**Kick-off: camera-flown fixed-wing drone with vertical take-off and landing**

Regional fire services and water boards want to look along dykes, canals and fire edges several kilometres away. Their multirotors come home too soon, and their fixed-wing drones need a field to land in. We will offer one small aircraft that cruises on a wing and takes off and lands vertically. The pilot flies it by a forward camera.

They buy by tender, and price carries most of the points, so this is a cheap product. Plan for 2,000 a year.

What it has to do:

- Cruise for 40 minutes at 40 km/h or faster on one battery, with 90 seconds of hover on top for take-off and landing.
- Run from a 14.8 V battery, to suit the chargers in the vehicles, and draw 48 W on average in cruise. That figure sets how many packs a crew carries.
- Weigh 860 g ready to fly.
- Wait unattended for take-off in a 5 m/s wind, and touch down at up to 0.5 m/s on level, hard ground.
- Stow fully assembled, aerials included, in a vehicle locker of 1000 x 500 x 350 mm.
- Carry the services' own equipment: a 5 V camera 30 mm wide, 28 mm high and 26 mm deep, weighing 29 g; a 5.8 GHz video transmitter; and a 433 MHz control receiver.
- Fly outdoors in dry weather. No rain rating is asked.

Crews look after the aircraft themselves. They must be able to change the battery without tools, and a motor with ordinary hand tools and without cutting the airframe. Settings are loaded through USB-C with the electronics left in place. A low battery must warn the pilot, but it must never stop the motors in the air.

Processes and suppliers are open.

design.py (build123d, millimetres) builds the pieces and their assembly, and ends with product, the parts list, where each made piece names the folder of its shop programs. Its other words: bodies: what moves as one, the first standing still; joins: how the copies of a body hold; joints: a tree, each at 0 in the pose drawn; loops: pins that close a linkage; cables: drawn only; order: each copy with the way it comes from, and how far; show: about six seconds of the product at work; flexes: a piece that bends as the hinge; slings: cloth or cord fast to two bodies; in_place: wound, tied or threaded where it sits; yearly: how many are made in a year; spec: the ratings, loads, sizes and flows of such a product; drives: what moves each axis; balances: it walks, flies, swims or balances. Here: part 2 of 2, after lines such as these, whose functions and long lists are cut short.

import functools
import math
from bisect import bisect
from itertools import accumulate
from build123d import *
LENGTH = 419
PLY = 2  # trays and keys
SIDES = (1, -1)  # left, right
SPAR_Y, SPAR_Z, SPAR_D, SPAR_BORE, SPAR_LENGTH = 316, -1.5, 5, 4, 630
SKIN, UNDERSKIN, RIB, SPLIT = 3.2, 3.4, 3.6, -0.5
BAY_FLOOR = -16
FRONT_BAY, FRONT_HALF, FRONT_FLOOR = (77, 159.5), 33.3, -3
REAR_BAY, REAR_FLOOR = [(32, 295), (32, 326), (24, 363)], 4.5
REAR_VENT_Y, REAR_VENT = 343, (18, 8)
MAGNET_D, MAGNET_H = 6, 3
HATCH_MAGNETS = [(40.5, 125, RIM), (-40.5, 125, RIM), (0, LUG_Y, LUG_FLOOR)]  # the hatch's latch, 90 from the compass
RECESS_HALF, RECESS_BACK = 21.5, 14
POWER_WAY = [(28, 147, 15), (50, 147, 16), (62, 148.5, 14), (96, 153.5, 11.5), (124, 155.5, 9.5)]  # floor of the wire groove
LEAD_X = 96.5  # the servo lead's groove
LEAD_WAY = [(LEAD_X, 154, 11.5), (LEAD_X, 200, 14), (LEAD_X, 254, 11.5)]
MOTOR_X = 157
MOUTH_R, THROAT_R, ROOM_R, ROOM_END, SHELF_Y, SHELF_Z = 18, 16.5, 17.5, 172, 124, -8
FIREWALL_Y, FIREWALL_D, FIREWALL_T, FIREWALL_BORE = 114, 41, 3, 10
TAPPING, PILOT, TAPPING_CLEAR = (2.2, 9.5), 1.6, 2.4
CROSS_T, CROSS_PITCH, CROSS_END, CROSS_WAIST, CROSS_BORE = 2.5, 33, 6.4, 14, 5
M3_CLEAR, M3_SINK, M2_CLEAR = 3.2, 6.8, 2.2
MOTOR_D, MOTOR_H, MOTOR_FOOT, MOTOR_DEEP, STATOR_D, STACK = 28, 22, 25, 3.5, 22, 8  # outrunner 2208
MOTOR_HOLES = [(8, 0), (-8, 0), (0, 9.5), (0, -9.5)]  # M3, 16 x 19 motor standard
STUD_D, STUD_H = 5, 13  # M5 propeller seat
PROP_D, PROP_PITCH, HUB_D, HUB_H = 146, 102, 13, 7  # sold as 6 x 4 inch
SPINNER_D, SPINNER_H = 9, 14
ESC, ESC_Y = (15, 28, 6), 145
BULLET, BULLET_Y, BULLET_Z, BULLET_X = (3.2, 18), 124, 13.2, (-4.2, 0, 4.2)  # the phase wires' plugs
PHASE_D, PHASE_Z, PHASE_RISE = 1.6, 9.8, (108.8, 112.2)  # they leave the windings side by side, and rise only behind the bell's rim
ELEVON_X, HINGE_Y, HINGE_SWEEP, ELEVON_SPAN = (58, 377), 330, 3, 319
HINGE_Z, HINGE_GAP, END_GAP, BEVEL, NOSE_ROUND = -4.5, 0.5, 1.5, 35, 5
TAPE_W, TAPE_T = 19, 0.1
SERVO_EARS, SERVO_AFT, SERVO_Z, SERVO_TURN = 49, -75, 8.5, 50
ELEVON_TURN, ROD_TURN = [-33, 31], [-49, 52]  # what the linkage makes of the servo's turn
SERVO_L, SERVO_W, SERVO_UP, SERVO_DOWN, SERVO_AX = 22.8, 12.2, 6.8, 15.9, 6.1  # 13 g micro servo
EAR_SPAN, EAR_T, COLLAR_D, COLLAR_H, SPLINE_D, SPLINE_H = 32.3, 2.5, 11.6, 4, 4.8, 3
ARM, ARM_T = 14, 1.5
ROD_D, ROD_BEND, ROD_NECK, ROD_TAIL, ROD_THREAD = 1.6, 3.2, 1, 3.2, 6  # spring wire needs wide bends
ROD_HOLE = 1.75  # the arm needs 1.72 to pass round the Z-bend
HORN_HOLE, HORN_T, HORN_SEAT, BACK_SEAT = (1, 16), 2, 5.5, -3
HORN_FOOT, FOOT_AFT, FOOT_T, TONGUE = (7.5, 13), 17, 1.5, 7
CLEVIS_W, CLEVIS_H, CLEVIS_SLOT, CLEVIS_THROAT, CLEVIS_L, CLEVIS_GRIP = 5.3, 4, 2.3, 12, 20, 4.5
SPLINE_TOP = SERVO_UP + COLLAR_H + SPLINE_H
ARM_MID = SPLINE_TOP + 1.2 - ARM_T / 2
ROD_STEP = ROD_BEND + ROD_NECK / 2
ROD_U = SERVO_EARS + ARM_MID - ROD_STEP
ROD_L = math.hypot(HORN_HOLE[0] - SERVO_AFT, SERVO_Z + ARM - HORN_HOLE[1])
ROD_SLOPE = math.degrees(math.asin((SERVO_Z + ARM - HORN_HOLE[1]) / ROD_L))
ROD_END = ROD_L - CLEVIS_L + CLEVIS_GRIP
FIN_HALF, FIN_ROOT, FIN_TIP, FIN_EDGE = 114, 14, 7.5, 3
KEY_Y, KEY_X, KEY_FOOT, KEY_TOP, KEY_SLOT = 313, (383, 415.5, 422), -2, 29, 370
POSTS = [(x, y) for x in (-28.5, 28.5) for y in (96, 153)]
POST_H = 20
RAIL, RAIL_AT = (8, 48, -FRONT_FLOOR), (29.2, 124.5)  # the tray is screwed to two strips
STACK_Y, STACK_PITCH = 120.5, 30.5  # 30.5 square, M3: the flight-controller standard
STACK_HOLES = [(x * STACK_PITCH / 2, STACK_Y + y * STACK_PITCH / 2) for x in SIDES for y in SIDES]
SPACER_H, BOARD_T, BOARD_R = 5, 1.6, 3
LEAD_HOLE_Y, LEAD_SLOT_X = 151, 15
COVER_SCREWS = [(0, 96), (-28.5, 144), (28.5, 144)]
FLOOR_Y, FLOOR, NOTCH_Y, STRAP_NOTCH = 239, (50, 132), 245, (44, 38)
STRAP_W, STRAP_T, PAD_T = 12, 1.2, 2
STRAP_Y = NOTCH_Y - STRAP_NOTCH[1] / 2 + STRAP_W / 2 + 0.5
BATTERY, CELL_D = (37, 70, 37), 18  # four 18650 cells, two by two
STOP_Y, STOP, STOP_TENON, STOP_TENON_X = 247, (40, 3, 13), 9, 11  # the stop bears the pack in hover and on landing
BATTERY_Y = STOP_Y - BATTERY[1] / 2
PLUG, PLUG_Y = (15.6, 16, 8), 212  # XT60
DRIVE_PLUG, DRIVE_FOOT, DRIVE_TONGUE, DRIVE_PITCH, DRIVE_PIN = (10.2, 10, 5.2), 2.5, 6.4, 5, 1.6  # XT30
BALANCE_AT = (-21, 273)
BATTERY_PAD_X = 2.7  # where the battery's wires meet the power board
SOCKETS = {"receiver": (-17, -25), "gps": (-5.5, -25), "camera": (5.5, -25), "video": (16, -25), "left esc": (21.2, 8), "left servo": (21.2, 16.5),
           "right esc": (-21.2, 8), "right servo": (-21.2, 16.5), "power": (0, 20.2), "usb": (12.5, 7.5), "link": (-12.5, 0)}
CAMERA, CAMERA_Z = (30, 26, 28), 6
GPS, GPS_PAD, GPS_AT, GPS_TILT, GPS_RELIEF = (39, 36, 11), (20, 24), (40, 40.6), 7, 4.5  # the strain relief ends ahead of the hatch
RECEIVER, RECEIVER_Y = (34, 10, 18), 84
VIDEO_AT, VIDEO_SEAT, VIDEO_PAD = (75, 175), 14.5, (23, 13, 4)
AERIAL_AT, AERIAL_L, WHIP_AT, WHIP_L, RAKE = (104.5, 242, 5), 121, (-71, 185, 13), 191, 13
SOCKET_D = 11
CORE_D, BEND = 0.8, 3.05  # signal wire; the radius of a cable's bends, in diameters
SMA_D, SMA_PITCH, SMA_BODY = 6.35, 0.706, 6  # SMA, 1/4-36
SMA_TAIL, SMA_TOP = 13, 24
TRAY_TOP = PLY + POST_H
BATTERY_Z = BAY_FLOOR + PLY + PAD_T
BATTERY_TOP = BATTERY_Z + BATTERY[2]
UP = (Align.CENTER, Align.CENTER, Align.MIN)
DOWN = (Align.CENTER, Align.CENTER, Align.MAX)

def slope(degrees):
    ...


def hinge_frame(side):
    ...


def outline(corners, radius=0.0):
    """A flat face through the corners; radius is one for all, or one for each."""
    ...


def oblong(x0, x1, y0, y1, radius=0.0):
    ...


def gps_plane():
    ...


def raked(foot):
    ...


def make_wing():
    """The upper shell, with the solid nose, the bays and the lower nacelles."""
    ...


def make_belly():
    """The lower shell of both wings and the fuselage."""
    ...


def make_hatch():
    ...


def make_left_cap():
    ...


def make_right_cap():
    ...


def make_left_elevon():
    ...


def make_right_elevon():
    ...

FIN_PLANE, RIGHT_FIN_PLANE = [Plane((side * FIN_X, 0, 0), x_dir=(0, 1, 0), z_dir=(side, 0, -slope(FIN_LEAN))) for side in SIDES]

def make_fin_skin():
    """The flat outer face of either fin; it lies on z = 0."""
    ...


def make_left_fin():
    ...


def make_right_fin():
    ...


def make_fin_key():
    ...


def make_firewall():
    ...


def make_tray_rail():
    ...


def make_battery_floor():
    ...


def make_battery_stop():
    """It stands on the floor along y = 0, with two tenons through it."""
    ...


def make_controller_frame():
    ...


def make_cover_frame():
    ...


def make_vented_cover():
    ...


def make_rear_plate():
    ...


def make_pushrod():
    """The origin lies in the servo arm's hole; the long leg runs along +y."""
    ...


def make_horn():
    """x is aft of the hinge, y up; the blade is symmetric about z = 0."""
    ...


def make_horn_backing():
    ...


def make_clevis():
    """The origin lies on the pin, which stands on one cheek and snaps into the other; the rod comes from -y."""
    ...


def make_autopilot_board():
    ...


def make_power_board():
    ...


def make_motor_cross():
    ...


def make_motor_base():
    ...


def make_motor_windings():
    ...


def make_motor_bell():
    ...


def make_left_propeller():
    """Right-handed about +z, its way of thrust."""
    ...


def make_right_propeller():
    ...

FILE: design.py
def make_spinner_nut():
    with BuildPart() as nut:
        with BuildSketch(Plane.XZ):
            with BuildLine():
                Polyline((0, SPINNER_H), (0, 0), (SPINNER_D / 2, 0), (SPINNER_D / 2, 4))
                Spline((SPINNER_D / 2, 4), (3, SPINNER_H - 3.5), (0, SPINNER_H), tangents=((0, 1), (-1, 0.3)))
            make_face()
        revolve(axis=Axis.Z)
        with BuildSketch():
            RegularPolygon(4, 6, major_radius=False)  # 8 across flats
        extrude(amount=SPINNER_H, mode=Mode.INTERSECT)
        Cylinder(STUD_D / 2, STUD_H - HUB_H + 2, align=UP, mode=Mode.SUBTRACT)
    return nut.part


def make_servo_case():
    """The ears' underside lies on z = 0, the output's axis is z, the lead leaves at +x."""
    middle = SERVO_AX - SERVO_L / 2
    with BuildPart() as case:
        with BuildSketch(Plane.XY.offset(-SERVO_DOWN)):
            with Locations((middle, 0)):
                RectangleRounded(SERVO_L, SERVO_W, 0.6)
        extrude(amount=SERVO_DOWN + SERVO_UP)
        for z in (SERVO_UP - 3, 5 - SERVO_DOWN):  # seams of lid and floor
            with BuildSketch(Plane.XY.offset(z)):
                with Locations((middle, 0)):
                    Rectangle(SERVO_L + 1, SERVO_W + 1)
                    Rectangle(SERVO_L - 0.5, SERVO_W - 0.5, mode=Mode.SUBTRACT)
            extrude(amount=0.25, mode=Mode.SUBTRACT)
        with BuildSketch():
            with Locations((middle, 0)):
                RectangleRounded(EAR_SPAN, SERVO_W, 1)
                with GridLocations(EAR_SPAN - 4.5, 0, 2, 1):
                    Circle(1, mode=Mode.SUBTRACT)
        extrude(amount=EAR_T)
        with BuildSketch(Plane.XY.offset(SERVO_UP)):
            Circle(COLLAR_D / 2)
            with Locations((-6.6, 0)):
                Circle(2.8)
        extrude(amount=COLLAR_H)
        with Locations((0, 0, SERVO_UP + COLLAR_H)):
            Hole(SPLINE_D / 2 + 0.05, 6)
    return case.part


def make_servo_output():
    with BuildPart() as output:
        with Locations((0, 0, SPLINE_TOP)):
            Cylinder(SPLINE_D / 2, SPLINE_H + 5.9, align=DOWN)
            with PolarLocations(SPLINE_D / 2, 21):
                Box(0.5, 0.3, SPLINE_H - 0.4, align=DOWN, mode=Mode.SUBTRACT)
            Hole(1, 5)
    return output.part


def make_servo_arm():
    """On the 21-tooth spline of a micro servo; it points along +x."""
    low, top = SPLINE_TOP - SPLINE_H + 0.5, ARM_MID + ARM_T / 2
    with BuildPart() as arm:
        with BuildSketch(Plane.XY.offset(top)):
            add(outline([(0, -2.8), (ARM + 2.2, -2), (ARM + 2.2, 2), (0, 2.8)], [0, 1.8, 1.8, 0]))
            with Locations((ARM, 0), (ARM - 3, 0), (ARM - 6, 0)):
                Circle(ROD_HOLE / 2, mode=Mode.SUBTRACT)
        extrude(amount=-ARM_T)
        with Locations((0, 0, low)):
            Cylinder(SPLINE_D / 2 + 1.2, top - low, align=UP)
            Cylinder(SPLINE_D / 2, SPLINE_TOP - low, align=UP, mode=Mode.SUBTRACT)
        Hole(M2_CLEAR / 2, 2 * top)
    return arm.part


# ---------------------------------------------------------------- bought: equipment

def block(size, radius):
    """A case with rounded edges that stands on z = 0."""
    with BuildPart() as case:
        Box(*size, align=UP)
        fillet(case.edges(), radius)
    return case.part


def make_speed_controller():
    return block(ESC, 1.5)


def make_battery():
    width, length, high = BATTERY
    with BuildPart() as pack:
        with BuildSketch(Plane.XZ):
            with Locations((0, high / 2)):
                RectangleRounded(width, high, CELL_D / 2)
        extrude(amount=length / 2, both=True)
        fillet(pack.faces().filter_by(Plane.XZ).edges(), 1.5)
    return pack.part


def make_receiver():
    return block(RECEIVER, 1.5)


def make_hook_and_loop(width, length):
    with BuildPart() as pad:
        Box(width, length, PAD_T, align=UP)
    return pad.part


def make_battery_strap():
    """Closed round the battery and its floor."""
    half, side, top = STRAP_NOTCH[0] / 2 + 0.3, BATTERY[0] / 2, BATTERY_TOP
    with BuildSketch() as inside:
        add(outline([(-half, BAY_FLOOR), (half, BAY_FLOOR), (half, BAY_FLOOR + PLY + 0.5), (side, 0), (side, top), (-side, top), (-side, 0), (-half, BAY_FLOOR + PLY + 0.5)],
                    [0.2, 0.2, 3, 8, CELL_D / 2, CELL_D / 2, 8, 3]))
    with BuildPart() as strap:
        with BuildSketch(Plane.XZ):
            add(inside.sketch)
            offset(amount=STRAP_T)
            add(inside.sketch, mode=Mode.SUBTRACT)
        extrude(amount=STRAP_W / 2, both=True)
    return strap.part


def plug_outline(inset=0.0):
    """XT60: two corners are cut at the minus end, so that it fits one way only."""
    half, low, high = PLUG[0] / 2 - inset, inset, PLUG[2] - inset
    return outline([(half, low), (half, high), (2.5 - half, high), (-half, high - 2.2), (-half, low + 2.2), (2.5 - half, low)])


def make_board_plug():
    with BuildPart() as plug:
        with BuildSketch(Plane.XZ):
            add(plug_outline())
        extrude(amount=PLUG[1])
        with BuildSketch(Plane.XZ):
            add(plug_outline(0.9))
        extrude(amount=7.7, mode=Mode.SUBTRACT)
    return plug.part


def make_battery_plug():
    with BuildPart() as plug:
        with BuildSketch(Plane.XZ):
            add(plug_outline())
        extrude(amount=-PLUG[1] / 2)
        with BuildSketch(Plane.XZ):
            add(plug_outline(0.9))
        extrude(amount=7.5)
    return plug.part


def drive_outline(inset=0.0):
    """XT30: the minus end is round, so that it fits one way only."""
    half, side = DRIVE_PLUG[0] / 2 - inset, DRIVE_PLUG[2] / 2 - inset
    return oblong(-half, half, -side, side, [0.4, side - 0.4, side - 0.4, 0.4])


def make_drive_socket():
    """It stands on the power board, with two pins through it."""
    with BuildPart() as socket:
        extrude(drive_outline(), DRIVE_FOOT)
        extrude(drive_outline(0.7), DRIVE_FOOT + DRIVE_TONGUE)
        with GridLocations(DRIVE_PITCH, 0, 2, 1):
            Cylinder(DRIVE_PIN / 2, BOARD_T + 0.6, align=DOWN)
    return socket.part


def make_drive_plug():
    with BuildPart() as plug:
        extrude(drive_outline(), DRIVE_PLUG[1])
        extrude(drive_outline(0.72), DRIVE_TONGUE + 0.2, mode=Mode.SUBTRACT)
    return plug.part


def make_balance_plug():
    return block((5.7, 14.8, 7.5), 0.5)


def make_camera():
    """Its back lies on z = 0, the lens looks along +z."""
    width, deep, high = CAMERA
    with BuildPart() as camera:
        add(block((width, high, deep), 1.5))
        with Locations((0, 0, deep)):
            CounterSinkHole(9, 11.5, 5, 90)
        with Locations(*[(0, high / 2, z) for z in (deep / 2 - 4, deep / 2 + 4)]):
            Cylinder(3, 1, rotation=(90, 0, 0))  # keys
        with Locations((0, 0, deep)):
            with GridLocations(width - 7, high - 7, 2, 2):
                Hole(1.2, 1)
    return camera.part


def make_camera_lens():
    with BuildPart() as lens:
        with BuildSketch(Plane.XZ):
            with BuildLine():
                Polyline((0, 3.5), (0, 0), (7, 0), (7, 3), (5, 3), (5, 2.3))
                RadiusArc((5, 2.3), (0, 3.5), -11)
            make_face()
        revolve(axis=Axis.Z)
    return lens.part


def make_gps():
    width, length, high = GPS
    with BuildPart() as gps:
        with BuildSketch() as plan:
            Ellipse(width / 2, 1.3 * length)
            Ellipse(1.3 * width, length / 2, mode=Mode.INTERSECT)
            fillet(plan.vertices().filter_by(lambda corner: abs(corner.X * corner.Y) > 1), 7)
        extrude(amount=high)
        fillet(gps.edges().group_by(Axis.Z)[-1], 4)
        fillet(gps.edges().group_by(Axis.Z)[0], 1.5)
        with BuildSketch(Plane.XY.offset(high / 2 - 1)):  # seam of the two shells
            Rectangle(width + 2, length + 2)
            add(scale(plan.sketch, 0.98, mode=Mode.PRIVATE), mode=Mode.SUBTRACT)
        extrude(amount=0.3, mode=Mode.SUBTRACT)
        with Locations(Location((0, length / 2 - 3, high / 2 + 0.5), (-90, 0, 0))):
            Cone(2.8, 2.1, GPS_RELIEF + 3, align=UP)  # strain relief
    return gps.part


def make_video_board():
    high = VIDEO_PAD[2]
    with BuildPart() as video:
        Box(*VIDEO_PAD, align=UP)  # parts and foam tape under the board
        with BuildSketch(Plane.XY.offset(high)):
            Rectangle(30, 27)
            with GridLocations(STACK_PITCH, STACK_PITCH - 1, 2, 2):
                Circle(3.2)
                Circle(M3_CLEAR / 2, mode=Mode.SUBTRACT)
        extrude(amount=BOARD_T)
        with Locations((-13, 6, high + BOARD_T), (13, -7, high + BOARD_T)):
            Box(3, 5, 2, align=UP)  # keys for channel and power
        with Locations((0, 0, high + BOARD_T)):
            with GridLocations(4, 23, 5, 2):
                Box(2, 1.3, 0.8, align=UP)  # lamps and small parts
    return video.part


def make_video_shield():
    with BuildPart() as shield:
        Box(20, 19, 4, align=UP)
        fillet(shield.edges().group_by(Axis.Z)[-1], 0.6)
    return shield.part


def make_video_socket():
    with BuildPart() as socket:
        Box(4, 9, 3.5, align=UP)
    return socket.part


def make_video_elbow():
    """SMA socket with its angled plug; it runs along +x from the board's edge."""
    with BuildPart() as elbow:
        with BuildSketch(Plane.YZ):
            Circle(3)
        extrude(amount=2)
        with BuildSketch(Plane.YZ.offset(2)):
            RegularPolygon(4, 6)
        extrude(amount=4)
        with Locations((8, 0.5, 0)):
            Box(4, 6, 5)
    return elbow.part


def make_aerial_foot():
    """SMA bulkhead socket."""
    with BuildPart() as foot:
        Cylinder(SMA_BODY / 2, SMA_TAIL, align=UP)
        with Locations((0, 0, SMA_TAIL)):
            Cylinder(SMA_D / 2, SMA_TOP - SMA_TAIL, align=UP)
        with BuildSketch(Plane.XY.offset(SMA_TAIL - 0.5)):
            RegularPolygon(4, 6, major_radius=False)
        extrude(amount=5)
    return foot.part


def make_video_aerial():
    with BuildPart() as aerial:
        with BuildSketch(Plane.XZ):
            floor, mouth = SMA_TOP + 0.5, SMA_TOP - 5
            add(outline([(0, floor), (SMA_D / 2, floor), (SMA_D / 2, mouth), (4.6, mouth), (4.6, mouth + 10), (4.2, mouth + 12), (3.4, AERIAL_L), (0, AERIAL_L)], [0, 0, 0, 0.6, 0, 0, 2.5, 0]))
        revolve(axis=Axis.Z)
        for radius, above in ((4.6, 7), (4.2, 18), (4.2, 21)):  # seams of the grip and the knuckle
            with Locations((0, 0, mouth + above)):
                Torus(radius, 0.4, mode=Mode.SUBTRACT)
    return aerial.part


def make_whip_foot():
    with BuildPart() as foot:
        Cylinder(SOCKET_D / 2 - 0.1, 6, align=UP)
        with Locations((0, 0, 6)):
            add(block((15, 11, 5), 1.5))
            Cylinder(4, 8, align=UP)
    return foot.part


def make_whip():
    with BuildPart() as whip:
        with BuildSketch(Plane.XZ):
            add(outline([(0, 14), (2.8, 14), (2.8, 22), (1.6, 26), (1.6, WHIP_L - 1), (0, WHIP_L - 1)]))
        revolve(axis=Axis.Z)
    return whip.part


def make_whip_cap():
    with BuildPart() as cap:
        with BuildSketch(Plane.XZ):
            add(outline([(0, WHIP_L - 1), (1.6, WHIP_L - 1), (1.6, WHIP_L - 17), (2.6, WHIP_L - 17), (2.6, WHIP_L), (0, WHIP_L)], [0, 0, 0, 0, 1.8, 0]))
        revolve(axis=Axis.Z)
    return cap.part


# ---------------------------------------------------------------- bought: small parts

def make_hinge_tape():
    with BuildPart() as tape:
        Box(ELEVON_SPAN - 6, TAPE_W, TAPE_T, align=DOWN)
    return tape.part


def make_groove_tape():
    """The second strip: down the wing's wall, on the first strip in the gap, and up the elevon's bevel. Each strip keeps the other from peeling."""
    gap, nose, leg = HINGE_GAP, Vector(HINGE_GAP, HINGE_Z + 1), TAPE_W / 2 - HINGE_GAP
    bevel = Vector(0, 1).rotate(Axis.Z, -BEVEL)
    end, inward = nose + bevel * (leg - 1), bevel.rotate(Axis.Z, 90) * TAPE_T
    back = [(-gap, HINGE_Z + leg), (-gap, HINGE_Z), (gap, HINGE_Z), (nose.X, nose.Y), (end.X, end.Y)]
    face = [(end.X + inward.X, end.Y + inward.Y), (gap - TAPE_T, nose.Y + TAPE_T * slope(BEVEL / 2)), (gap - TAPE_T, HINGE_Z + TAPE_T),
            (TAPE_T - gap, HINGE_Z + TAPE_T), (TAPE_T - gap, HINGE_Z + leg)]
    with BuildPart() as tape:
        with BuildSketch(Plane.YZ):
            add(outline(back + face))
        extrude(amount=ELEVON_SPAN / 2 - 3, both=True)
    return tape.part


def make_tube(d, bore, length):
    with BuildPart() as tube:
        Cylinder(d / 2, length, align=UP)
        if bore:
            Cylinder(bore / 2, length, align=UP, mode=Mode.SUBTRACT)
    return tube.part


def make_hexagon(flats, bore, length):
    """A nut or standoff."""
    with BuildPart() as nut:
        with BuildSketch():
            RegularPolygon(flats / 2, 6, major_radius=False)
            Circle(bore / 2, mode=Mode.SUBTRACT)
        extrude(amount=length)
    return nut.part


def make_pan_screw(d, length, head_d, head_h, point=0.0):
    with BuildPart() as screw:
        Cylinder(head_d / 2, head_h, align=UP)
        fillet(screw.edges().sort_by(Axis.Z)[-1], head_h / 2)
        Cylinder(d / 2, length - point, align=DOWN)
        if point:
            with Locations((0, 0, -length)):
                Cone(0.2, d / 2, point, align=UP)
        with Locations((0, 0, head_h)):
            for turn in (0, 90):
                Box(head_d / 2, d / 5, head_h * 0.6, rotation=(0, 0, turn), align=DOWN, mode=Mode.SUBTRACT)
    return screw.part


def make_motor_screw():
    with BuildPart() as screw:
        Cone(1.5, 3.36, 1.86, align=DOWN)
        Cylinder(1.5, 6, align=DOWN)
        with BuildSketch():
            RegularPolygon(1, 6, major_radius=False)
        extrude(amount=-1.2, mode=Mode.SUBTRACT)
    return screw.part


# ---------------------------------------------------------------- places

AIR = Pos(0, 0, FIN_HALF)
CROSS_Y = FIREWALL_Y - CROSS_T
PROP_Y = CROSS_Y - MOTOR_H
AUTOPILOT_Z, POWER_Z = PLY + SPACER_H, -SPACER_H - BOARD_T
DRIVE_Z = POWER_Z + BOARD_T + DRIVE_FOOT
VIDEO_TOP = VIDEO_SEAT + VIDEO_PAD[2] + BOARD_T
FLIP = Rot(180, 0, 0)


def at(x, y, z):
    return AIR * Pos(x, y, z)


def forward(x, y, z=0.0, turn=0.0):
    """A place whose z looks forward."""
    return at(x, y, z) * Rot(90, 0, 0) * Rot(0, 0, turn)


def on_hinge(side, along, aft, up):
    return AIR * hinge_frame(side) * Pos(side * along, aft, up)


def outward(side, along, aft, up, x_dir):
    """A place by the hinge whose z looks outboard."""
    return on_hinge(side, along, aft, up) * Plane((0, 0, 0), x_dir=x_dir, z_dir=(side, 0, 0)).location


def servo_place(side, x_dir=(0, -1, 0)):
    return outward(side, SERVO_EARS, SERVO_AFT, SERVO_Z, x_dir)


def rod_place(side):
    return on_hinge(side, SERVO_EARS + ARM_MID, SERVO_AFT, SERVO_Z + ARM) * Rot(-ROD_SLOPE, 0, 0) * Rot(0, 90 - 90 * side, 0)


def point(place):
    return [round(v, 3) for v in place.position]


def hinge_axis(side):
    return [math.cos(math.radians(HINGE_SWEEP)), side * math.sin(math.radians(HINGE_SWEEP)), 0]


def course(radius, corners):
    """Places and directions along straight runs between the corners, with bends of this radius."""
    corners = [Vector(corner) for corner in corners]
    runs = [(b - a).normalized() for a, b in zip(corners, corners[1:])]
    stations = [(corners[0], runs[0])]
    for corner, before, after in zip(corners[1:], runs, runs[1:]):
        back = max(radius * slope(before.get_angle(after) / 2), 1)
        stations += [(corner - before * back, before), (corner + after * back, after)]
    stations.append((corners[-1], runs[-1]))
    return [now for now, then in zip(stations, stations[1:]) if (then[0] - now[0]).dot(now[1]) > 0.3] + stations[-1:]


def cable(d, finish, stations):
    return {"d": d, "finish": finish, "through": [["airframe", point(at(*spot)), [round(v, 3) for v in way]] for spot, way in stations]}


def lead(d, finish, *corners):
    """One wire, or a sheathed cable."""
    return cable(d, finish, course(BEND * d, corners))


def cores(colours, *corners):
    """Thin wires that run as one bunch."""
    reach = CORE_D / 2 / math.sin(math.pi / len(colours))
    stations = course(BEND * CORE_D + reach, corners)
    across = [Plane((0, 0, 0), z_dir=stations[0][1]).x_dir * reach]
    for (_, before), (_, after) in zip(stations, stations[1:]):
        turn = before.cross(after)
        across.append(across[-1].rotate(Axis((0, 0, 0), turn), before.get_angle(after)) if turn.length > 1e-6 else across[-1])
    return [cable(CORE_D, colour + " plastic", [(spot + out.rotate(Axis((0, 0, 0), way), 360 * k / len(colours)), way) for (spot, way), out in zip(stations, across)])
            for k, colour in enumerate(colours)]


def in_groove(side, aft, up):
    """Points along the wire groove, from the bay outward."""
    return [(side * x, y + aft, z + up) for x, y, z in POWER_WAY]


def plugged(socket, high=18.5):
    """Points from a socket of the autopilot upward."""
    x, y = SOCKETS[socket]
    return [(x, STACK_Y + y, AUTOPILOT_Z + BOARD_T), (x, STACK_Y + y, high)]


def wing_leads(side, name):
    """Power, signal and phase wires of one propeller drive, and the servo's lead."""
    x, y, esc_top, esc_front = side * MOTOR_X, POWER_WAY[-1][1], SHELF_Z + ESC[2], ESC_Y - ESC[1] / 2 + 3
    leads = [lead(2.2, finish, (pole, LEAD_HOLE_Y, DRIVE_Z + DRIVE_PLUG[1]), (pole, LEAD_HOLE_Y, 16.2), *in_groove(side, way * 1.2, 1.3),
                  (x + side * way * 4, y + way * 1.2, 9), (x + side * way * 4, y + way * 1.2, esc_top))
             for finish, way in (("red plastic", -1), ("black plastic", 1)) for pole in [side * (LEAD_SLOT_X + way * DRIVE_PITCH / 2)]]
    leads += cores(("white", "black"), *plugged(name + " esc"), (side * 24.5, 134, 19.5), (side * 24, 145, 18.6), *in_groove(side, -1.9, 3.3), (x, y - 1.9, 12), (x, y - 1.9, esc_top))
    # A loop of slack lets the phase plugs be drawn out through the firewall's notch with the motor
    loop, low = BULLET_Y + BULLET[1] + 7, BULLET_Z - 10
    for off, close in zip(BULLET_X, (x - PHASE_D, x, x + PHASE_D)):
        leads += [lead(PHASE_D, "black plastic", (close, 106, PHASE_Z), (close, PHASE_RISE[0], PHASE_Z), (close, PHASE_RISE[1], BULLET_Z), (close, 117.5, BULLET_Z),
                       (x + off, BULLET_Y - 1.5, BULLET_Z), (x + off, BULLET_Y, BULLET_Z)),
                  lead(PHASE_D, "black plastic", (x + off, BULLET_Y + BULLET[1], BULLET_Z), (x + off, loop, BULLET_Z), (x + off, loop, low), (x + off, esc_front, low), (x + off, esc_front, esc_top))]
    crest, end = [(side * LEAD_X, along, floor + 1.1) for _, along, floor in LEAD_WAY[1:]]
    return leads + cores(("black", "#7a1512", "#3a1512"), *plugged(name + " servo", 19.8), (side * 21.5, 146.9, 18.6), *in_groove(side, -0.1, 3.3)[:3],
                         (side * LEAD_X, 153.4, 15.4), crest, (side * LEAD_X, 251, end[2]))


def battery_leads(side, finish):
    """One pole, from the battery to its plug and from the plug to the power board."""
    x, pad, high = side * 3.6, side * BATTERY_PAD_X, BATTERY_TOP + PLUG[2] / 2
    return [lead(3.2, finish, (x, STOP_Y, high - 21), (x, STOP_Y + 13, high - 21), (x, STOP_Y + 13, high), (x, PLUG_Y + PLUG[1] / 2, high)),
            lead(3.2, finish, (x, PLUG_Y - PLUG[1], high), (x, 175.5, high), (pad, 166.5, 20.5), (pad, LEAD_HOLE_Y, 17.2), (pad, LEAD_HOLE_Y, POWER_Z + BOARD_T))]


def copies(piece, first, last=None):
    return [f"{piece}-{n}" for n in range(first, (last or first) + 1)]


def put(names, way=(0, 0, 1), travel=60):
    return {"put": [names] if isinstance(names, str) else names, "from": list(way), "travel": travel}


def side_steps(side, n, name):
    """The assembly of one side: propeller drive, elevon, servo and fin."""
    out = [side * v for v in hinge_axis(side)]
    back, ahead, below, title = (0, 1, 0), (0, -1, 0), (0, 0, -1), name.capitalize()
    rod_way = [round(v, 4) for v in (rod_place(side) * Pos(0, 1, 0)).position - rod_place(side).position]
    return [
        {"group": f"{name} motor", "steps": [
            {"put": [f"Motor base-{n}", f"Motor stator-{n}", f"Motor bell-{n}"]}, put(f"Motor cross-{n}", back, 10), put(copies("Motor screw, thread lock", 4 * n - 3, 4 * n), back, 12),
            put(f"Firewall-{n}", back, 10), put(copies("Tapping screw", 4 * n - 3, 4 * n), ahead, 45)]},
        put(f"@{name} motor"), put(f"Speed controller-{n}"), put(copies("Phase plug", 3 * n - 2, 3 * n)), put(f"Drive plug-{n}", travel=30), put(f"{title} nacelle cap-1"),
        {"group": f"{name} flap", "steps": [{"put": [f"{title} elevon-1"]}, put(f"Horn-{n}", travel=20), put(f"Horn backing-{n}", below, 10)]},
        put(f"@{name} flap", back, 80), put(f"Hinge tape-{n}", below, 20), put(f"Groove tape-{n}", (0, 0.3, 1), 30),
        {"group": f"{name} linkage", "steps": [
            {"put": [f"Pushrod-{n}"]}, {"put": [f"Servo arm-{n}"], "along": f"Pushrod-{n}"}, put(f"Clevis-{n}", rod_way, 10),
            put([f"Servo case-{n}", f"Servo output-{n}"], [-v for v in out], 10), put(f"Arm screw, thread lock-{n}", out, 10)]},
        put(f"@{name} linkage", travel=30),
        put(f"Fin key-{n}", travel=20), put(f"{title} fin-1", (side, 0, 0), 30), put(f"Fin skin-{n}", (side, 0, 0), 20)]


def made(folder, material, finish):
    return {"folder": folder, "material": material, "finish": finish}


def bought(name, material, finish, grams, **more):
    return {"bought": name, "material": material, "finish": finish, "grams": grams, **more}


def thread(male, d, pitch, start, end):
    return {"male": male, "d": d, "pitch": pitch, "from": list(start), "to": list(end)}


FOAM, WOOD, NYLON = ("foam", "white plastic"), ("plywood", "maple"), ("PA6", "#eadfc4 plastic")
MOTOR = "brushless outrunner motor 2208, 1800 KV, 14.8 V, 25 A, shaft 5"
SERVO = "hobby servo micro 13 g, metal gears, potentiometer, 0.18 N m"
TAPE = "hinge tape 19 wide, polyester film 0.05 on 0.05 of adhesive"
VIDEO = "video transmitter 5.8 GHz, 200 mW, 7 to 25 V"
FPV = "FPV cube camera 30 mm, 5 V"
WHIP = "whip antenna 433 MHz with foot"
PAIRS = ((1, 1, "left"), (-1, 2, "right"))
RAKED = (0, math.sin(math.radians(RAKE)), math.cos(math.radians(RAKE)))

if __name__ == "__main__":
    magnet, m2_screw, m2_nut = make_tube(MAGNET_D, 0, MAGNET_H), make_pan_screw(2, 6, 4, 1.6), make_hexagon(4, 2, 1.6)
    tapping_screw = make_pan_screw(*TAPPING, 4.2, 1.8, 1.8)
    assembly = Compound(children=[
        AIR * make_wing(),  # Wing-1
        AIR * make_belly(),  # Belly-1
        AIR * make_hatch(),  # Hatch-1
        AIR * make_left_cap(),  # Left nacelle cap-1
        AIR * make_right_cap(),  # Right nacelle cap-1
        AIR * make_left_elevon(),  # Left elevon-1
        AIR * make_right_elevon(),  # Right elevon-1
        AIR * make_left_fin(),  # Left fin-1
        AIR * make_right_fin(),  # Right fin-1
        *[AIR * plane.offset(-SKIN).location * make_fin_skin() for plane in (FIN_PLANE, RIGHT_FIN_PLANE)],  # Fin skin
        *[at(0, KEY_Y + side * PLY / 2, 0) * Rot(0, 0, 90 - 90 * side) * Rot(90, 0, 0) * make_fin_key() for side in SIDES],  # Fin key
        at(-SPAR_LENGTH / 2, SPAR_Y, SPAR_Z) * Rot(0, 90, 0) * make_tube(SPAR_D, SPAR_BORE, SPAR_LENGTH),  # Spar-1
        *[at(x, y, z - MAGNET_H) * magnet for x, y, z in HATCH_MAGNETS],  # Magnet
        *[at(x, y, z) * magnet for x, y, z in HATCH_MAGNETS],  # Magnet
        *[forward(side * MOTOR_X, FIREWALL_Y + FIREWALL_T) * make_firewall() for side in SIDES],  # Firewall
        *[forward(side * MOTOR_X, FIREWALL_Y, turn=45) * make_motor_cross() for side in SIDES],  # Motor cross
        *[forward(side * MOTOR_X, FIREWALL_Y, turn=45) * Pos(x, y, 0.04) * FLIP * make_motor_screw() for side in SIDES for x, y in MOTOR_HOLES],  # Motor screw, thread lock
        *[forward(side * MOTOR_X, CROSS_Y, turn=45 + 90 * k) * Pos(CROSS_PITCH / 2, 0) * tapping_screw for side in SIDES for k in range(4)],  # Tapping screw
        *[at(side * RAIL_AT[0], RAIL_AT[1], PLY) * tapping_screw for side in SIDES],  # Tapping screw
        *[forward(side * MOTOR_X, CROSS_Y, turn=45) * make_motor_base() for side in SIDES],  # Motor base
        *[forward(side * MOTOR_X, CROSS_Y, turn=45) * make_motor_windings() for side in SIDES],  # Motor stator
        *[forward(side * MOTOR_X, CROSS_Y) * make_motor_bell() for side in SIDES],  # Motor bell
        forward(MOTOR_X, PROP_Y) * make_left_propeller(),  # Left propeller-1
        forward(-MOTOR_X, PROP_Y) * make_right_propeller(),  # Right propeller-1
        *[forward(side * MOTOR_X, PROP_Y - HUB_H) * make_spinner_nut() for side in SIDES],  # Spinner nut
        *[at(side * MOTOR_X, ESC_Y, SHELF_Z) * make_speed_controller() for side in SIDES],  # Speed controller
        *[forward(side * MOTOR_X + off, BULLET_Y + BULLET[1], BULLET_Z) * make_tube(BULLET[0], 0, BULLET[1]) for side in SIDES for off in BULLET_X],  # Phase plug
        *[on_hinge(side, ELEVON_SPAN / 2, 0, HINGE_Z) * make_hinge_tape() for side in SIDES],  # Hinge tape
        *[on_hinge(side, ELEVON_SPAN / 2, 0, 0) * make_groove_tape() for side in SIDES],  # Groove tape
        *[servo_place(side) * make_servo_case() for side in SIDES],  # Servo case
        *[servo_place(side) * make_servo_output() for side in SIDES],  # Servo output
        *[servo_place(side, (0, 0, 1)) * make_servo_arm() for side in SIDES],  # Servo arm
        *[servo_place(side) * Pos(0, 0, ARM_MID + ARM_T / 2) * make_pan_screw(2, 5, 4, 1.6) for side in SIDES],  # Arm screw, thread lock
        *[rod_place(side) * make_pushrod() for side in SIDES],  # Pushrod
        *[rod_place(side) * Pos(-ROD_STEP, ROD_L) * make_clevis() for side in SIDES],  # Clevis
        *[on_hinge(side, ROD_U, 0, 0) * Plane.YZ.location * make_horn() for side in SIDES],  # Horn
        *[on_hinge(side, ROD_U, FOOT_AFT, BACK_SEAT - FOOT_T) * make_horn_backing() for side in SIDES],  # Horn backing
        *[at(side * RAIL_AT[0], RAIL_AT[1], FRONT_FLOOR) * make_tray_rail() for side in SIDES],  # Tray rail
        AIR * make_controller_frame(),  # Controller frame-1
        at(0, STACK_Y, AUTOPILOT_Z) * make_autopilot_board(),  # Autopilot board-1
        at(0, STACK_Y, POWER_Z) * make_power_board(),  # Power board-1
        *[at(side * LEAD_SLOT_X, LEAD_HOLE_Y, POWER_Z + BOARD_T) * Rot(0, 0, 90 - 90 * side) * make_drive_socket() for side in SIDES],  # Drive socket
        *[at(side * LEAD_SLOT_X, LEAD_HOLE_Y, DRIVE_Z) * Rot(0, 0, 90 - 90 * side) * make_drive_plug() for side in SIDES],  # Drive plug
        *[at(x, y, z) * make_tube(6, M3_CLEAR, SPACER_H) for z in (PLY, -SPACER_H) for x, y in STACK_HOLES],  # Spacer
        *[at(x, y, AUTOPILOT_Z + BOARD_T) * make_pan_screw(3, 22, 5.6, 2.4) for x, y in STACK_HOLES],  # Stack screw
        *[at(x, y, POWER_Z - 4) * make_hexagon(5.5, 3, 4) for x, y in STACK_HOLES],  # Stack nut
        *[at(x, y, PLY) * make_hexagon(4, 2, POST_H) for x, y in POSTS],  # Standoff
        *[at(x, y, 0) * FLIP * m2_screw for x, y in POSTS],  # Tray screw, thread lock
        *[at(x, y, TRAY_TOP + PLY) * m2_screw for x, y in POSTS],  # Tray screw, thread lock
        *[at(x, y, TRAY_TOP + 2 * PLY) * m2_screw for x, y in COVER_SCREWS],  # Tray screw, thread lock
        *[at(x, y, TRAY_TOP - 1.6) * m2_nut for x, y in COVER_SCREWS],  # Cover nut
        at(0, 0, TRAY_TOP) * make_cover_frame(),  # Cover frame-1
        at(0, 0, TRAY_TOP + PLY) * make_vented_cover(),  # Vented cover-1
        at(0, RECEIVER_Y, FRONT_FLOOR) * make_receiver(),  # Receiver-1
        at(0, FLOOR_Y, BAY_FLOOR) * make_battery_floor(),  # Battery floor-1
        forward(0, STOP_Y + STOP[1], BAY_FLOOR + PLY) * make_battery_stop(),  # Battery stop-1
        at(0, BATTERY_Y, BAY_FLOOR + PLY) * make_hook_and_loop(20, 65),  # Battery pad-1
        at(0, BATTERY_Y, BATTERY_Z) * make_battery(),  # Battery-1
        at(0, STRAP_Y, 0) * make_battery_strap(),  # Battery strap-1
        at(0, PLUG_Y, BATTERY_TOP) * make_board_plug(),  # Power plug-1
        at(0, PLUG_Y, BATTERY_TOP) * make_battery_plug(),  # Battery plug-1
        at(*BALANCE_AT, BAY_FLOOR + PLY) * make_balance_plug(),  # Balance plug-1
        at(0, REAR_VENT_Y, REAR_FLOOR) * make_rear_plate(),  # Rear plate-1
        forward(-2, RECESS_BACK, CAMERA_Z) * make_hook_and_loop(20, 24),  # Camera pad-1
        forward(0, RECESS_BACK - PAD_T, CAMERA_Z) * make_camera(),  # Camera-1
        forward(0, RECESS_BACK - PAD_T - CAMERA[1] + 5, CAMERA_Z) * make_camera_lens(),  # Camera lens-1
        AIR * gps_plane() * make_hook_and_loop(*GPS_PAD),  # GPS pad-1
        AIR * gps_plane() * Pos(0, 0, PAD_T) * make_gps(),  # GPS-1
        at(*VIDEO_AT, VIDEO_SEAT) * make_video_board(),  # Video transmitter-1
        at(*VIDEO_AT, VIDEO_TOP) * make_video_shield(),  # Video shield-1
        at(*VIDEO_AT, VIDEO_TOP) * Pos(-13, -6) * make_video_socket(),  # Video socket-1
        at(*VIDEO_AT, VIDEO_TOP) * Pos(15, 7, 1) * make_video_elbow(),  # Video elbow-1
        AIR * raked(AERIAL_AT) * make_aerial_foot(),  # Aerial foot-1
        AIR * raked(AERIAL_AT) * make_video_aerial(),  # Video aerial-1
        AIR * raked(WHIP_AT) * make_whip_foot(),  # Whip foot-1
        AIR * raked(WHIP_AT) * make_whip(),  # Whip-1
        AIR * raked(WHIP_AT) * make_whip_cap(),  # Whip cap-1
    ])

product = {
    "name": "Tailsitter VTOL flying-wing drone, 860 mm",
    "yearly": 2000,
    "balances": True,
    "pieces": {
        "Wing": made("wing", *FOAM),
        "Belly": made("belly", *FOAM),
        "Hatch": made("hatch", *FOAM),
        "Left nacelle cap": made("left_cap", *FOAM),

        "Right nacelle cap": made("right_cap", *FOAM),
        "Left elevon": made("left_elevon", *FOAM),
        "Right elevon": made("right_elevon", *FOAM),
        "Left fin": made("left_fin", *FOAM),
        "Right fin": made("right_fin", *FOAM),
        "Fin skin": made("fin_skin", *FOAM),
        "Fin key": made("fin_key", "plywood", "walnut"),
        "Firewall": made("firewall", *WOOD),
        "Tray rail": made("tray_rail", *WOOD),
        "Controller frame": made("controller_frame", *WOOD),
        "Cover frame": made("cover_frame", *WOOD),
        "Vented cover": made("vented_cover", *WOOD),
        "Battery floor": made("battery_floor", *WOOD),
        "Battery stop": made("battery_stop", *WOOD),
        "Rear plate": made("rear_plate", *WOOD),
        "Pushrod": {**made("pushrod", "stainless spring steel 301", "stainless steel"), "threads": [thread(True, ROD_D, 0.35, (-ROD_STEP, ROD_END, 0), (-ROD_STEP, ROD_END - ROD_THREAD, 0))]},
        "Autopilot board": made("autopilot_board", "FR4", "blue plastic"),
        "Power board": made("power_board", "FR4", "blue plastic"),
        "Clevis": bought("snap clevis M1.6, nylon, with its own pin", *NYLON, 0.3, flexible=True, threads=[thread(False, ROD_D, 0.35, (0, -CLEVIS_L, 0), (0, CLEVIS_GRIP + 2 - CLEVIS_L, 0))]),
        "Horn": bought("control horn for foam, nylon, holes 1.7", *NYLON, 0.7),
        "Horn backing": bought("backing plate for a control horn, nylon", *NYLON, 0.15),
        "Motor cross": bought("cross mount for 22 mm outrunners, 16 x 19, ends 33 apart, 2.5 thick", "aluminium", "aluminium", 4.2),
        "Motor base": bought(MOTOR, "aluminium 7075", "black anodised", 5, threads=[thread(False, 3, 0.5, (x, y, 0), (x, y, MOTOR_DEEP)) for x, y in MOTOR_HOLES]),
        "Motor stator": bought(MOTOR, "copper on silicon steel", "copper", 16),
        "Motor bell": bought(MOTOR, "aluminium and steel", "black anodised", 15, threads=[thread(True, STUD_D, 0.8, (0, 0, MOTOR_H), (0, 0, MOTOR_H + STUD_H))]),
        "Left propeller": bought("propeller 6 x 4 inch, two blades, right-hand (CCW)", "PA6-GF30", "black plastic", 3.5),
        "Right propeller": bought("propeller 6 x 4 inch, two blades, left-hand (CW)", "PA6-GF30", "black plastic", 3.5),
        "Spinner nut": bought("self-locking spinner nut M5", "aluminium", "aluminium", 1.2, threads=[thread(False, STUD_D, 0.8, (0, 0, 0), (0, 0, STUD_H - HUB_H + 2))]),
        "Speed controller": bought("brushless speed controller 30 A, 2 to 4 cells, sensorless, multirotor type with no voltage cut-off", "FR4", "black plastic", 12),
        "Phase plug": bought("bullet plug pair 2 mm, gold-plated, 25 A, in shrink sleeve", "polyolefin on brass", "black plastic", 0.6),
        "Drive socket": bought("XT30 socket, female, upright for a board, 30 A peak", "PA6", "yellow plastic", 1),
        "Drive plug": bought("XT30 plug, male, 30 A peak", "PA6", "yellow plastic", 0.9),
        "Servo case": bought(SERVO, "pa6, glass-filled", "black plastic", 12.3),
        "Servo output": bought(SERVO, "brass", "brass", 0.7, threads=[thread(False, 2, 0.4, (0, 0, SPLINE_TOP), (0, 0, SPLINE_TOP - 5))]),
        "Servo arm": bought("servo arm, 21-tooth spline", "acetal (POM)", "white plastic", 0.3),
        "Hinge tape": bought(TAPE, "PET", "white plastic", 0.7, flexible=True),
        "Groove tape": bought(TAPE, "PET", "white plastic", 0.7, flexible=True),
        "Spar": bought("carbon tube 5 x 4 x 630", "carbon fibre", "black plastic", 6.9),
        "Battery": bought("lithium-ion flight battery pack 4S of high-drain 18650 cells, 14.8 V, 3 Ah, 45 A, in shrink sleeve", "lithium-ion", "black plastic", 205),
        "Battery plug": bought("XT60 plug, female, 60 A", "PA6", "yellow plastic", 3.5),
        "Power plug": bought("XT60 plug, male, 60 A", "PA6", "yellow plastic", 3.5),
        "Balance plug": bought("JST XH plug, 5 poles", "PA6", "white plastic", 0.5),
        "Battery strap": bought("hook-and-loop strap 12 x 200", "fabric", "black fabric", 2),
        "Battery pad": bought("hook-and-loop tape 20 x 65, self-adhesive", "fabric", "black fabric", 1.3),
        "Camera pad": bought("hook-and-loop tape 20 x 24, self-adhesive", "fabric", "black fabric", 0.5),
        "Camera": bought(FPV, "ABS", "#35353b plastic", 26),
        "Camera lens": bought(FPV, "glass", "black plastic", 3),
        "GPS pad": bought("hook-and-loop tape 20 x 24, self-adhesive", "fabric", "black fabric", 0.5),
        "GPS": bought("GPS receiver with compass, 5 V", "ABS", "black plastic", 18),
        "Receiver": bought("radio receiver 433 MHz, 10 channels, with telemetry, 5 V", "ABS", "black plastic", 8),
        "Video transmitter": bought(VIDEO, "FR4", "#a5502c plastic", 4.5),
        "Video shield": bought(VIDEO, "nickel silver", "#6e5d50 paint", 1.5),
        "Video socket": bought(VIDEO, "PA6", "#eadfc4 plastic", 0.2),
        "Video elbow": bought("SMA angled plug", "brass", "brass", 2.5),
        "Aerial foot": bought("SMA bulkhead socket", "brass", "brass", 2.5, threads=[thread(True, SMA_D, SMA_PITCH, (0, 0, SMA_TOP), (0, 0, SMA_TAIL + 4.5))]),
        "Video aerial": bought("dipole antenna 5.8 GHz, SMA", "ABS", "black plastic", 7, threads=[thread(False, SMA_D, SMA_PITCH, (0, 0, SMA_TOP - 5), (0, 0, SMA_TOP + 0.5))]),
        "Whip foot": bought(WHIP, "ABS", "black plastic", 2),
        "Whip": bought(WHIP, "PA6", "#ece4da plastic", 2.5),
        "Whip cap": bought(WHIP, "PVC", "black plastic", 0.3),
        "Magnet": {"bought": "MAGNET 6x3"},
        "Motor screw, thread lock": {"bought": "ISO10642 M3x6"},
        "Tapping screw": {"bought": "TAPPING 2.2x9.5"},
        "Arm screw, thread lock": {"bought": "ISO7045 M2x5"},
        "Tray screw, thread lock": {"bought": "ISO7045 M2x6"},
        "Cover nut": {"bought": "ISO4032 M2"},
        "Stack screw": {"bought": "ISO7045 M3x22"},
        "Stack nut": {"bought": "ISO10511 M3"},
        "Spacer": bought("round spacer M3 x 5, bore 3.2, outside 6, nylon", "PA6", "white plastic", 0.12),
        "Standoff": bought("hexagon standoff M2 x 20, female-female, 4 across flats, aluminium", "aluminium", "aluminium", 0.6,
                           threads=[thread(False, 2, 0.4, (0, 0, z), (0, 0, POST_H / 2)) for z in (0, POST_H)]),
    },
    "bodies": {
        "airframe": ["Wing-1"],
        **{body: names for side, n, name in PAIRS for body, names in (
            (f"{name} rotor", [f"Motor bell-{n}", f"{name.capitalize()} propeller-1", f"Spinner nut-{n}"]),
            (f"{name} servo arm", [f"Servo output-{n}", f"Servo arm-{n}", f"Arm screw, thread lock-{n}"]),
            (f"{name} rod", [f"Pushrod-{n}", f"Clevis-{n}"]),
            (f"{name} elevon", [f"{name.capitalize()} elevon-1", f"Horn-{n}", f"Horn backing-{n}"]))},
    },
    "joins": [
        *[[name, "Wing-1", "glue"] for name in ("Belly-1", "Spar-1", *copies("Tray rail", 1, 2), "Battery floor-1", "Rear plate-1", "Receiver-1", "Camera pad-1", "GPS pad-1",
                                                "Video transmitter-1", "Aerial foot-1", "Whip foot-1", *copies("Magnet", 1, 3))],
        ["Spar-1", "Belly-1", "glue"],
        *[[name, "Hatch-1", "glue"] for name in copies("Magnet", 4, 6)],
        *[[f"Magnet-{n}", f"Magnet-{n + 3}", "magnet"] for n in (1, 2, 3)],
        *[join for side, n, name in PAIRS for title in [name.capitalize()] for join in (
            *[[piece, "Wing-1", "glue"] for piece in (f"{title} fin-1", f"{title} nacelle cap-1", f"Fin key-{n}", f"Firewall-{n}", f"Speed controller-{n}", f"Servo case-{n}")],
            [f"Firewall-{n}", f"{title} nacelle cap-1", "glue"], [f"Drive socket-{n}", "Power board-1", "solder"],
            [f"Groove tape-{n}", "Wing-1", "glue"], [f"Groove tape-{n}", f"{title} elevon-1", "glue"],
            [f"Fin skin-{n}", f"{title} fin-1", "glue"], [f"Hinge tape-{n}", "Belly-1", "glue"],
            [f"Fin key-{n}", f"{title} fin-1", "glue"], [f"Hinge tape-{n}", f"{title} elevon-1", "glue"],
            [f"Horn-{n}", f"{title} elevon-1", "glue"], [f"Horn backing-{n}", f"{title} elevon-1", "glue"])],
        ["Battery stop-1", "Battery floor-1", "glue"],
        # The strap closes by hook and loop, and the pad holds the battery so too
        ["Battery pad-1", "Battery floor-1", "glue"], ["Battery strap-1", "Battery floor-1", "tie"], ["Battery strap-1", "Battery-1", "tie"],
        # The plugs hold each other by their sprung contacts and part by hand
        ["Power plug-1", "Battery-1", "rests"], ["Battery plug-1", "Power plug-1", "press"], ["Balance plug-1", "Battery floor-1", "rests"],
        *[[f"Drive plug-{n}", f"Drive socket-{n}", "press"] for n in (1, 2)],
        # The pads of camera and GPS are both halves of a hook-and-loop tape; the elbow is a soldered socket with its screwed plug
        ["Camera-1", "Camera pad-1", "glue"], ["GPS-1", "GPS pad-1", "glue"], ["Video elbow-1", "Video transmitter-1", "solder"],
    ],
    "joints": [joint for side, n, name in PAIRS for joint in (
        {"name": f"{name} propeller", "type": "hinge", "on": "airframe", "moves": f"{name} rotor", "at": point(at(side * MOTOR_X, PROP_Y, 0)), "axis": [0, -1, 0]},
        {"name": f"{name} servo", "type": "hinge", "on": "airframe", "moves": f"{name} servo arm", "at": point(servo_place(side) * Pos(0, 0, SPLINE_TOP - SPLINE_H)),
         "axis": hinge_axis(side), "range": [-SERVO_TURN, SERVO_TURN]},
        {"name": f"{name} pushrod", "type": "hinge", "on": f"{name} servo arm", "moves": f"{name} rod", "at": point(rod_place(side)), "axis": hinge_axis(side), "range": ROD_TURN},
        {"name": f"{name} elevon", "type": "hinge", "on": "airframe", "moves": f"{name} elevon", "at": point(on_hinge(side, ELEVON_SPAN / 2, 0, HINGE_Z)),
         "axis": hinge_axis(side), "range": ELEVON_TURN, "flexes": f"Hinge tape-{n}"})],
    "slings": [[f"Groove tape-{n}", "airframe", f"{name} elevon"] for side, n, name in PAIRS],
    "loops": [{"between": [f"{name} rod", f"{name} elevon"], "at": point(on_hinge(side, ROD_U, *HORN_HOLE)), "axis": hinge_axis(side)} for side, n, name in PAIRS],
    # 1800 KV gives 5.3 mN m an ampere. Hover takes 0.057 N m; full thrust, 8 N a side or 1.7 times the weight, takes 18 to 19 A at over 20,000 rpm.
    # The servo gives a third of its stall torque steadily; the elevon asks 0.02 N m of it in hover and 0.08 at full thrust and travel.
    "drives": [drive for side, n, name in PAIRS for drive in (
        {"joint": f"{name} propeller", "by": [f"Motor stator-{n}", f"Motor bell-{n}"], "rated": 0.06, "peak": 0.1, "speed": 120000},
        {"joint": f"{name} servo", "by": [f"Servo case-{n}", f"Servo output-{n}"], "rated": 0.06, "peak": 0.18, "speed": 600})],
    # Supply: the battery gives 14.8 V, 38 A at most, through the XT60 plug (the only isolator) and the power board's shunt.
    # As on all such aircraft, pack and motor rail have no fuse and nothing cuts the motors off at low voltage: the autopilot reads volts (ahead of both fuses)
    # and amperes, by radio and by buzzer, and lands.
    # 14.8 V, 19 A each: power board > XT30 plug > red and black pair > speed controller > three phase wires with bullet plugs > motor. Throttle: autopilot > signal pair.
    # 5 V, 2 A at most: fuse 3 A > converter > link cable (three contacts of 1 A each way) > autopilot > a resettable fuse for each lead: both servos
    # (0.8 A, fuse 1.1 A, JST PH plug of 2 A), GPS (fuse 0.2 A) and camera (0.25 A).
    # 5 V, 0.3 A: a second converter > link cable > autopilot's logic and receiver, which no short on a lead can stop.
    # 14.8 V filtered, 0.25 A: fuse 0.5 A > link cable > autopilot > video lead > transmitter > coaxial lead > aerial. Whip > coaxial lead > receiver.
    # 3.3 V, 0.2 A, from either converter or from USB: the autopilot's regulator > controller, gyroscope, barometer and display chip. The motors stand still until it is armed by radio.
    # Keyed JST GH plugs: speed controllers 2 poles, camera 3, receiver 4, transmitter 5, GPS 6, link 10; coaxial leads end in a crimp. The leads are drawn without them
    "cables": [
        *battery_leads(1, "red plastic"), *battery_leads(-1, "black plastic"),
        *[wire for side, n, name in PAIRS for wire in wing_leads(side, name)],
        *cores(("red", "yellow", "blue", "white", "black"), (-12, STOP_Y, 10), (-12, 286, 10), (BALANCE_AT[0], 286, 10), (BALANCE_AT[0], BALANCE_AT[1], 6), (*BALANCE_AT, -6.5)),
        *cores(("red",) * 4 + ("black",) * 3 + ("white", "blue", "yellow"), (SOCKETS["link"][0], STACK_Y, POWER_Z + BOARD_T), (SOCKETS["link"][0], STACK_Y, 4.5),
               (-28.5, 131.5, 4.5), (-28.5, 131.5, 20), *plugged("power", 20)[::-1]),
        *cores(("red", "white", "yellow", "black"), *plugged("receiver", 16), (-14, RECEIVER_Y + RECEIVER[1] / 2, 12.5)),
        lead(2.6, "black plastic", (0, 60.5, 51.2), (0, 71, 54), (26, 64, 56.5), (45, 63, 43), (55.5, 70.5, 21.5), (27, 89.5, 20.6), *plugged("gps", 19.5)[::-1]),
        lead(2.2, "#d9541e plastic", (12.5, 12, 7), (12.5, 22, 7), (48.6, 22, 7), (49, 34, 11.5), (49.8, 60, 22), (50, 70, 21.2), (26, 85.5, 20.5), *plugged("camera", 19.5)[::-1]),
        *cores(("red", "black", "black"), *plugged("video"), (23.5, 106, 20.5), (23.5, 148.8, 20.5), *in_groove(1, 1.8, 3.3)[:2], (62, 150.3, 19), (62, 164.5, 22)),
        lead(2, "black plastic", (98, 185.5, 21), (99, 200, 19.5), (104, 241.3, 17.5)),
        lead(1.4, "black plastic", (-70, 181, 21), (-69, 170, 18), (-69, 151, 17.6), *in_groove(-1, 1.8, 3.3)[1::-1], (-24.5, 148, 18), (-25, RECEIVER_Y, 12), (-RECEIVER[0] / 2, RECEIVER_Y, 12)),
    ],
    "order": [
        {"put": ["Wing-1"]}, put("Spar-1", (0, 0, -1), 40), put("Belly-1", (0, 0, -1)),
        put(copies("Magnet", 1, 3), travel=30), put(copies("Tray rail", 1, 2)), put("Rear plate-1"),
        # The strap is laid round the floor before that is glued in, and stays open until the battery is in
        {"group": "floor", "steps": [{"put": ["Battery floor-1"]}, put("Battery stop-1", travel=10), put("Battery pad-1", travel=10), {"put": ["Battery strap-1"], "in_place": "wound"}]},
        put("@floor"),
        # All is soldered on the bench: last the battery's lead, through the frame's hole. In the aircraft, leads are only plugged
        {"group": "power", "steps": [{"put": ["Power board-1"]}, put(copies("Drive socket", 1, 2), travel=10)]},
        {"group": "tray", "steps": [
            {"put": ["Controller frame-1"]}, put(copies("Standoff", 1, 4), travel=10), put(copies("Tray screw, thread lock", 1, 4), (0, 0, -1), 10),
            put(copies("Spacer", 1, 4), travel=30), put("Autopilot board-1", travel=30), put(copies("Stack screw", 1, 4), travel=40),
            put(copies("Spacer", 5, 8), (0, 0, -1), 20), put("@power", (0, 0, -1), 20), put(copies("Stack nut", 1, 4), (0, 0, -1), 20)]},
        put("@tray"), put(copies("Tapping screw", 9, 10)), put("Receiver-1"),
        *[step for pair in PAIRS for step in side_steps(*pair)],
        put("Camera pad-1", (0, -1, 0), 30), put(["Camera-1", "Camera lens-1"], (0, -1, 0), 30), put("GPS pad-1", travel=20), put("GPS-1", travel=20),
        put(["Video transmitter-1", "Video shield-1", "Video socket-1"], travel=20), put("Video elbow-1", (1, 0, 0), 10),
        put("Aerial foot-1", RAKED, 20), put("Video aerial-1", RAKED, 20), put(["Whip foot-1", "Whip-1", "Whip cap-1"], RAKED, 20),
        {"group": "cover", "steps": [{"put": ["Cover frame-1"]}, put("Vented cover-1", travel=10), put(copies("Tray screw, thread lock", 9, 11), travel=10), put(copies("Cover nut", 1, 3), (0, 0, -1), 10)]},
        put("@cover", travel=30), put(copies("Tray screw, thread lock", 5, 8), travel=30),
        put("Battery-1"), put("Balance plug-1"), put("Power plug-1", travel=30), put("Battery plug-1", (0, 1, 0), 10),
        {"group": "lid", "steps": [{"put": ["Hatch-1"]}, put(copies("Magnet", 4, 6), (0, 0, -1), 20)]}, put("@lid"),
        put(["Left propeller-1", "Right propeller-1"], (0, -1, 0), 20), put(copies("Spinner nut", 1, 2), (0, -1, 0), 20),
    ],
    "show": [
        {"move": {"left propeller": 720, "right propeller": -720}, "seconds": 1, "steady": True},
        {"move": {"left propeller": 1800, "right propeller": -1800, "left servo": 45, "right servo": 45}, "seconds": 1, "steady": True},
        {"move": {"left propeller": 2880, "right propeller": -2880, "left servo": -45, "right servo": -45}, "seconds": 1, "steady": True},
        {"move": {"left propeller": 3960, "right propeller": -3960, "left servo": 45, "right servo": -45}, "seconds": 1, "steady": True},
        {"move": {"left propeller": 5040, "right propeller": -5040, "left servo": -45, "right servo": 45}, "seconds": 1, "steady": True},
        {"move": {"left propeller": 6120, "right propeller": -6120, "left servo": 0, "right servo": 0}, "seconds": 1, "steady": True},
    ],
    "spec": {"size": [860, LENGTH + CAMERA[1] + PAD_T - RECESS_BACK, None], "grams": 860, "volts": 14.8, "watts": 48, "run_hours": 0.67, "use": "outdoor"},
}
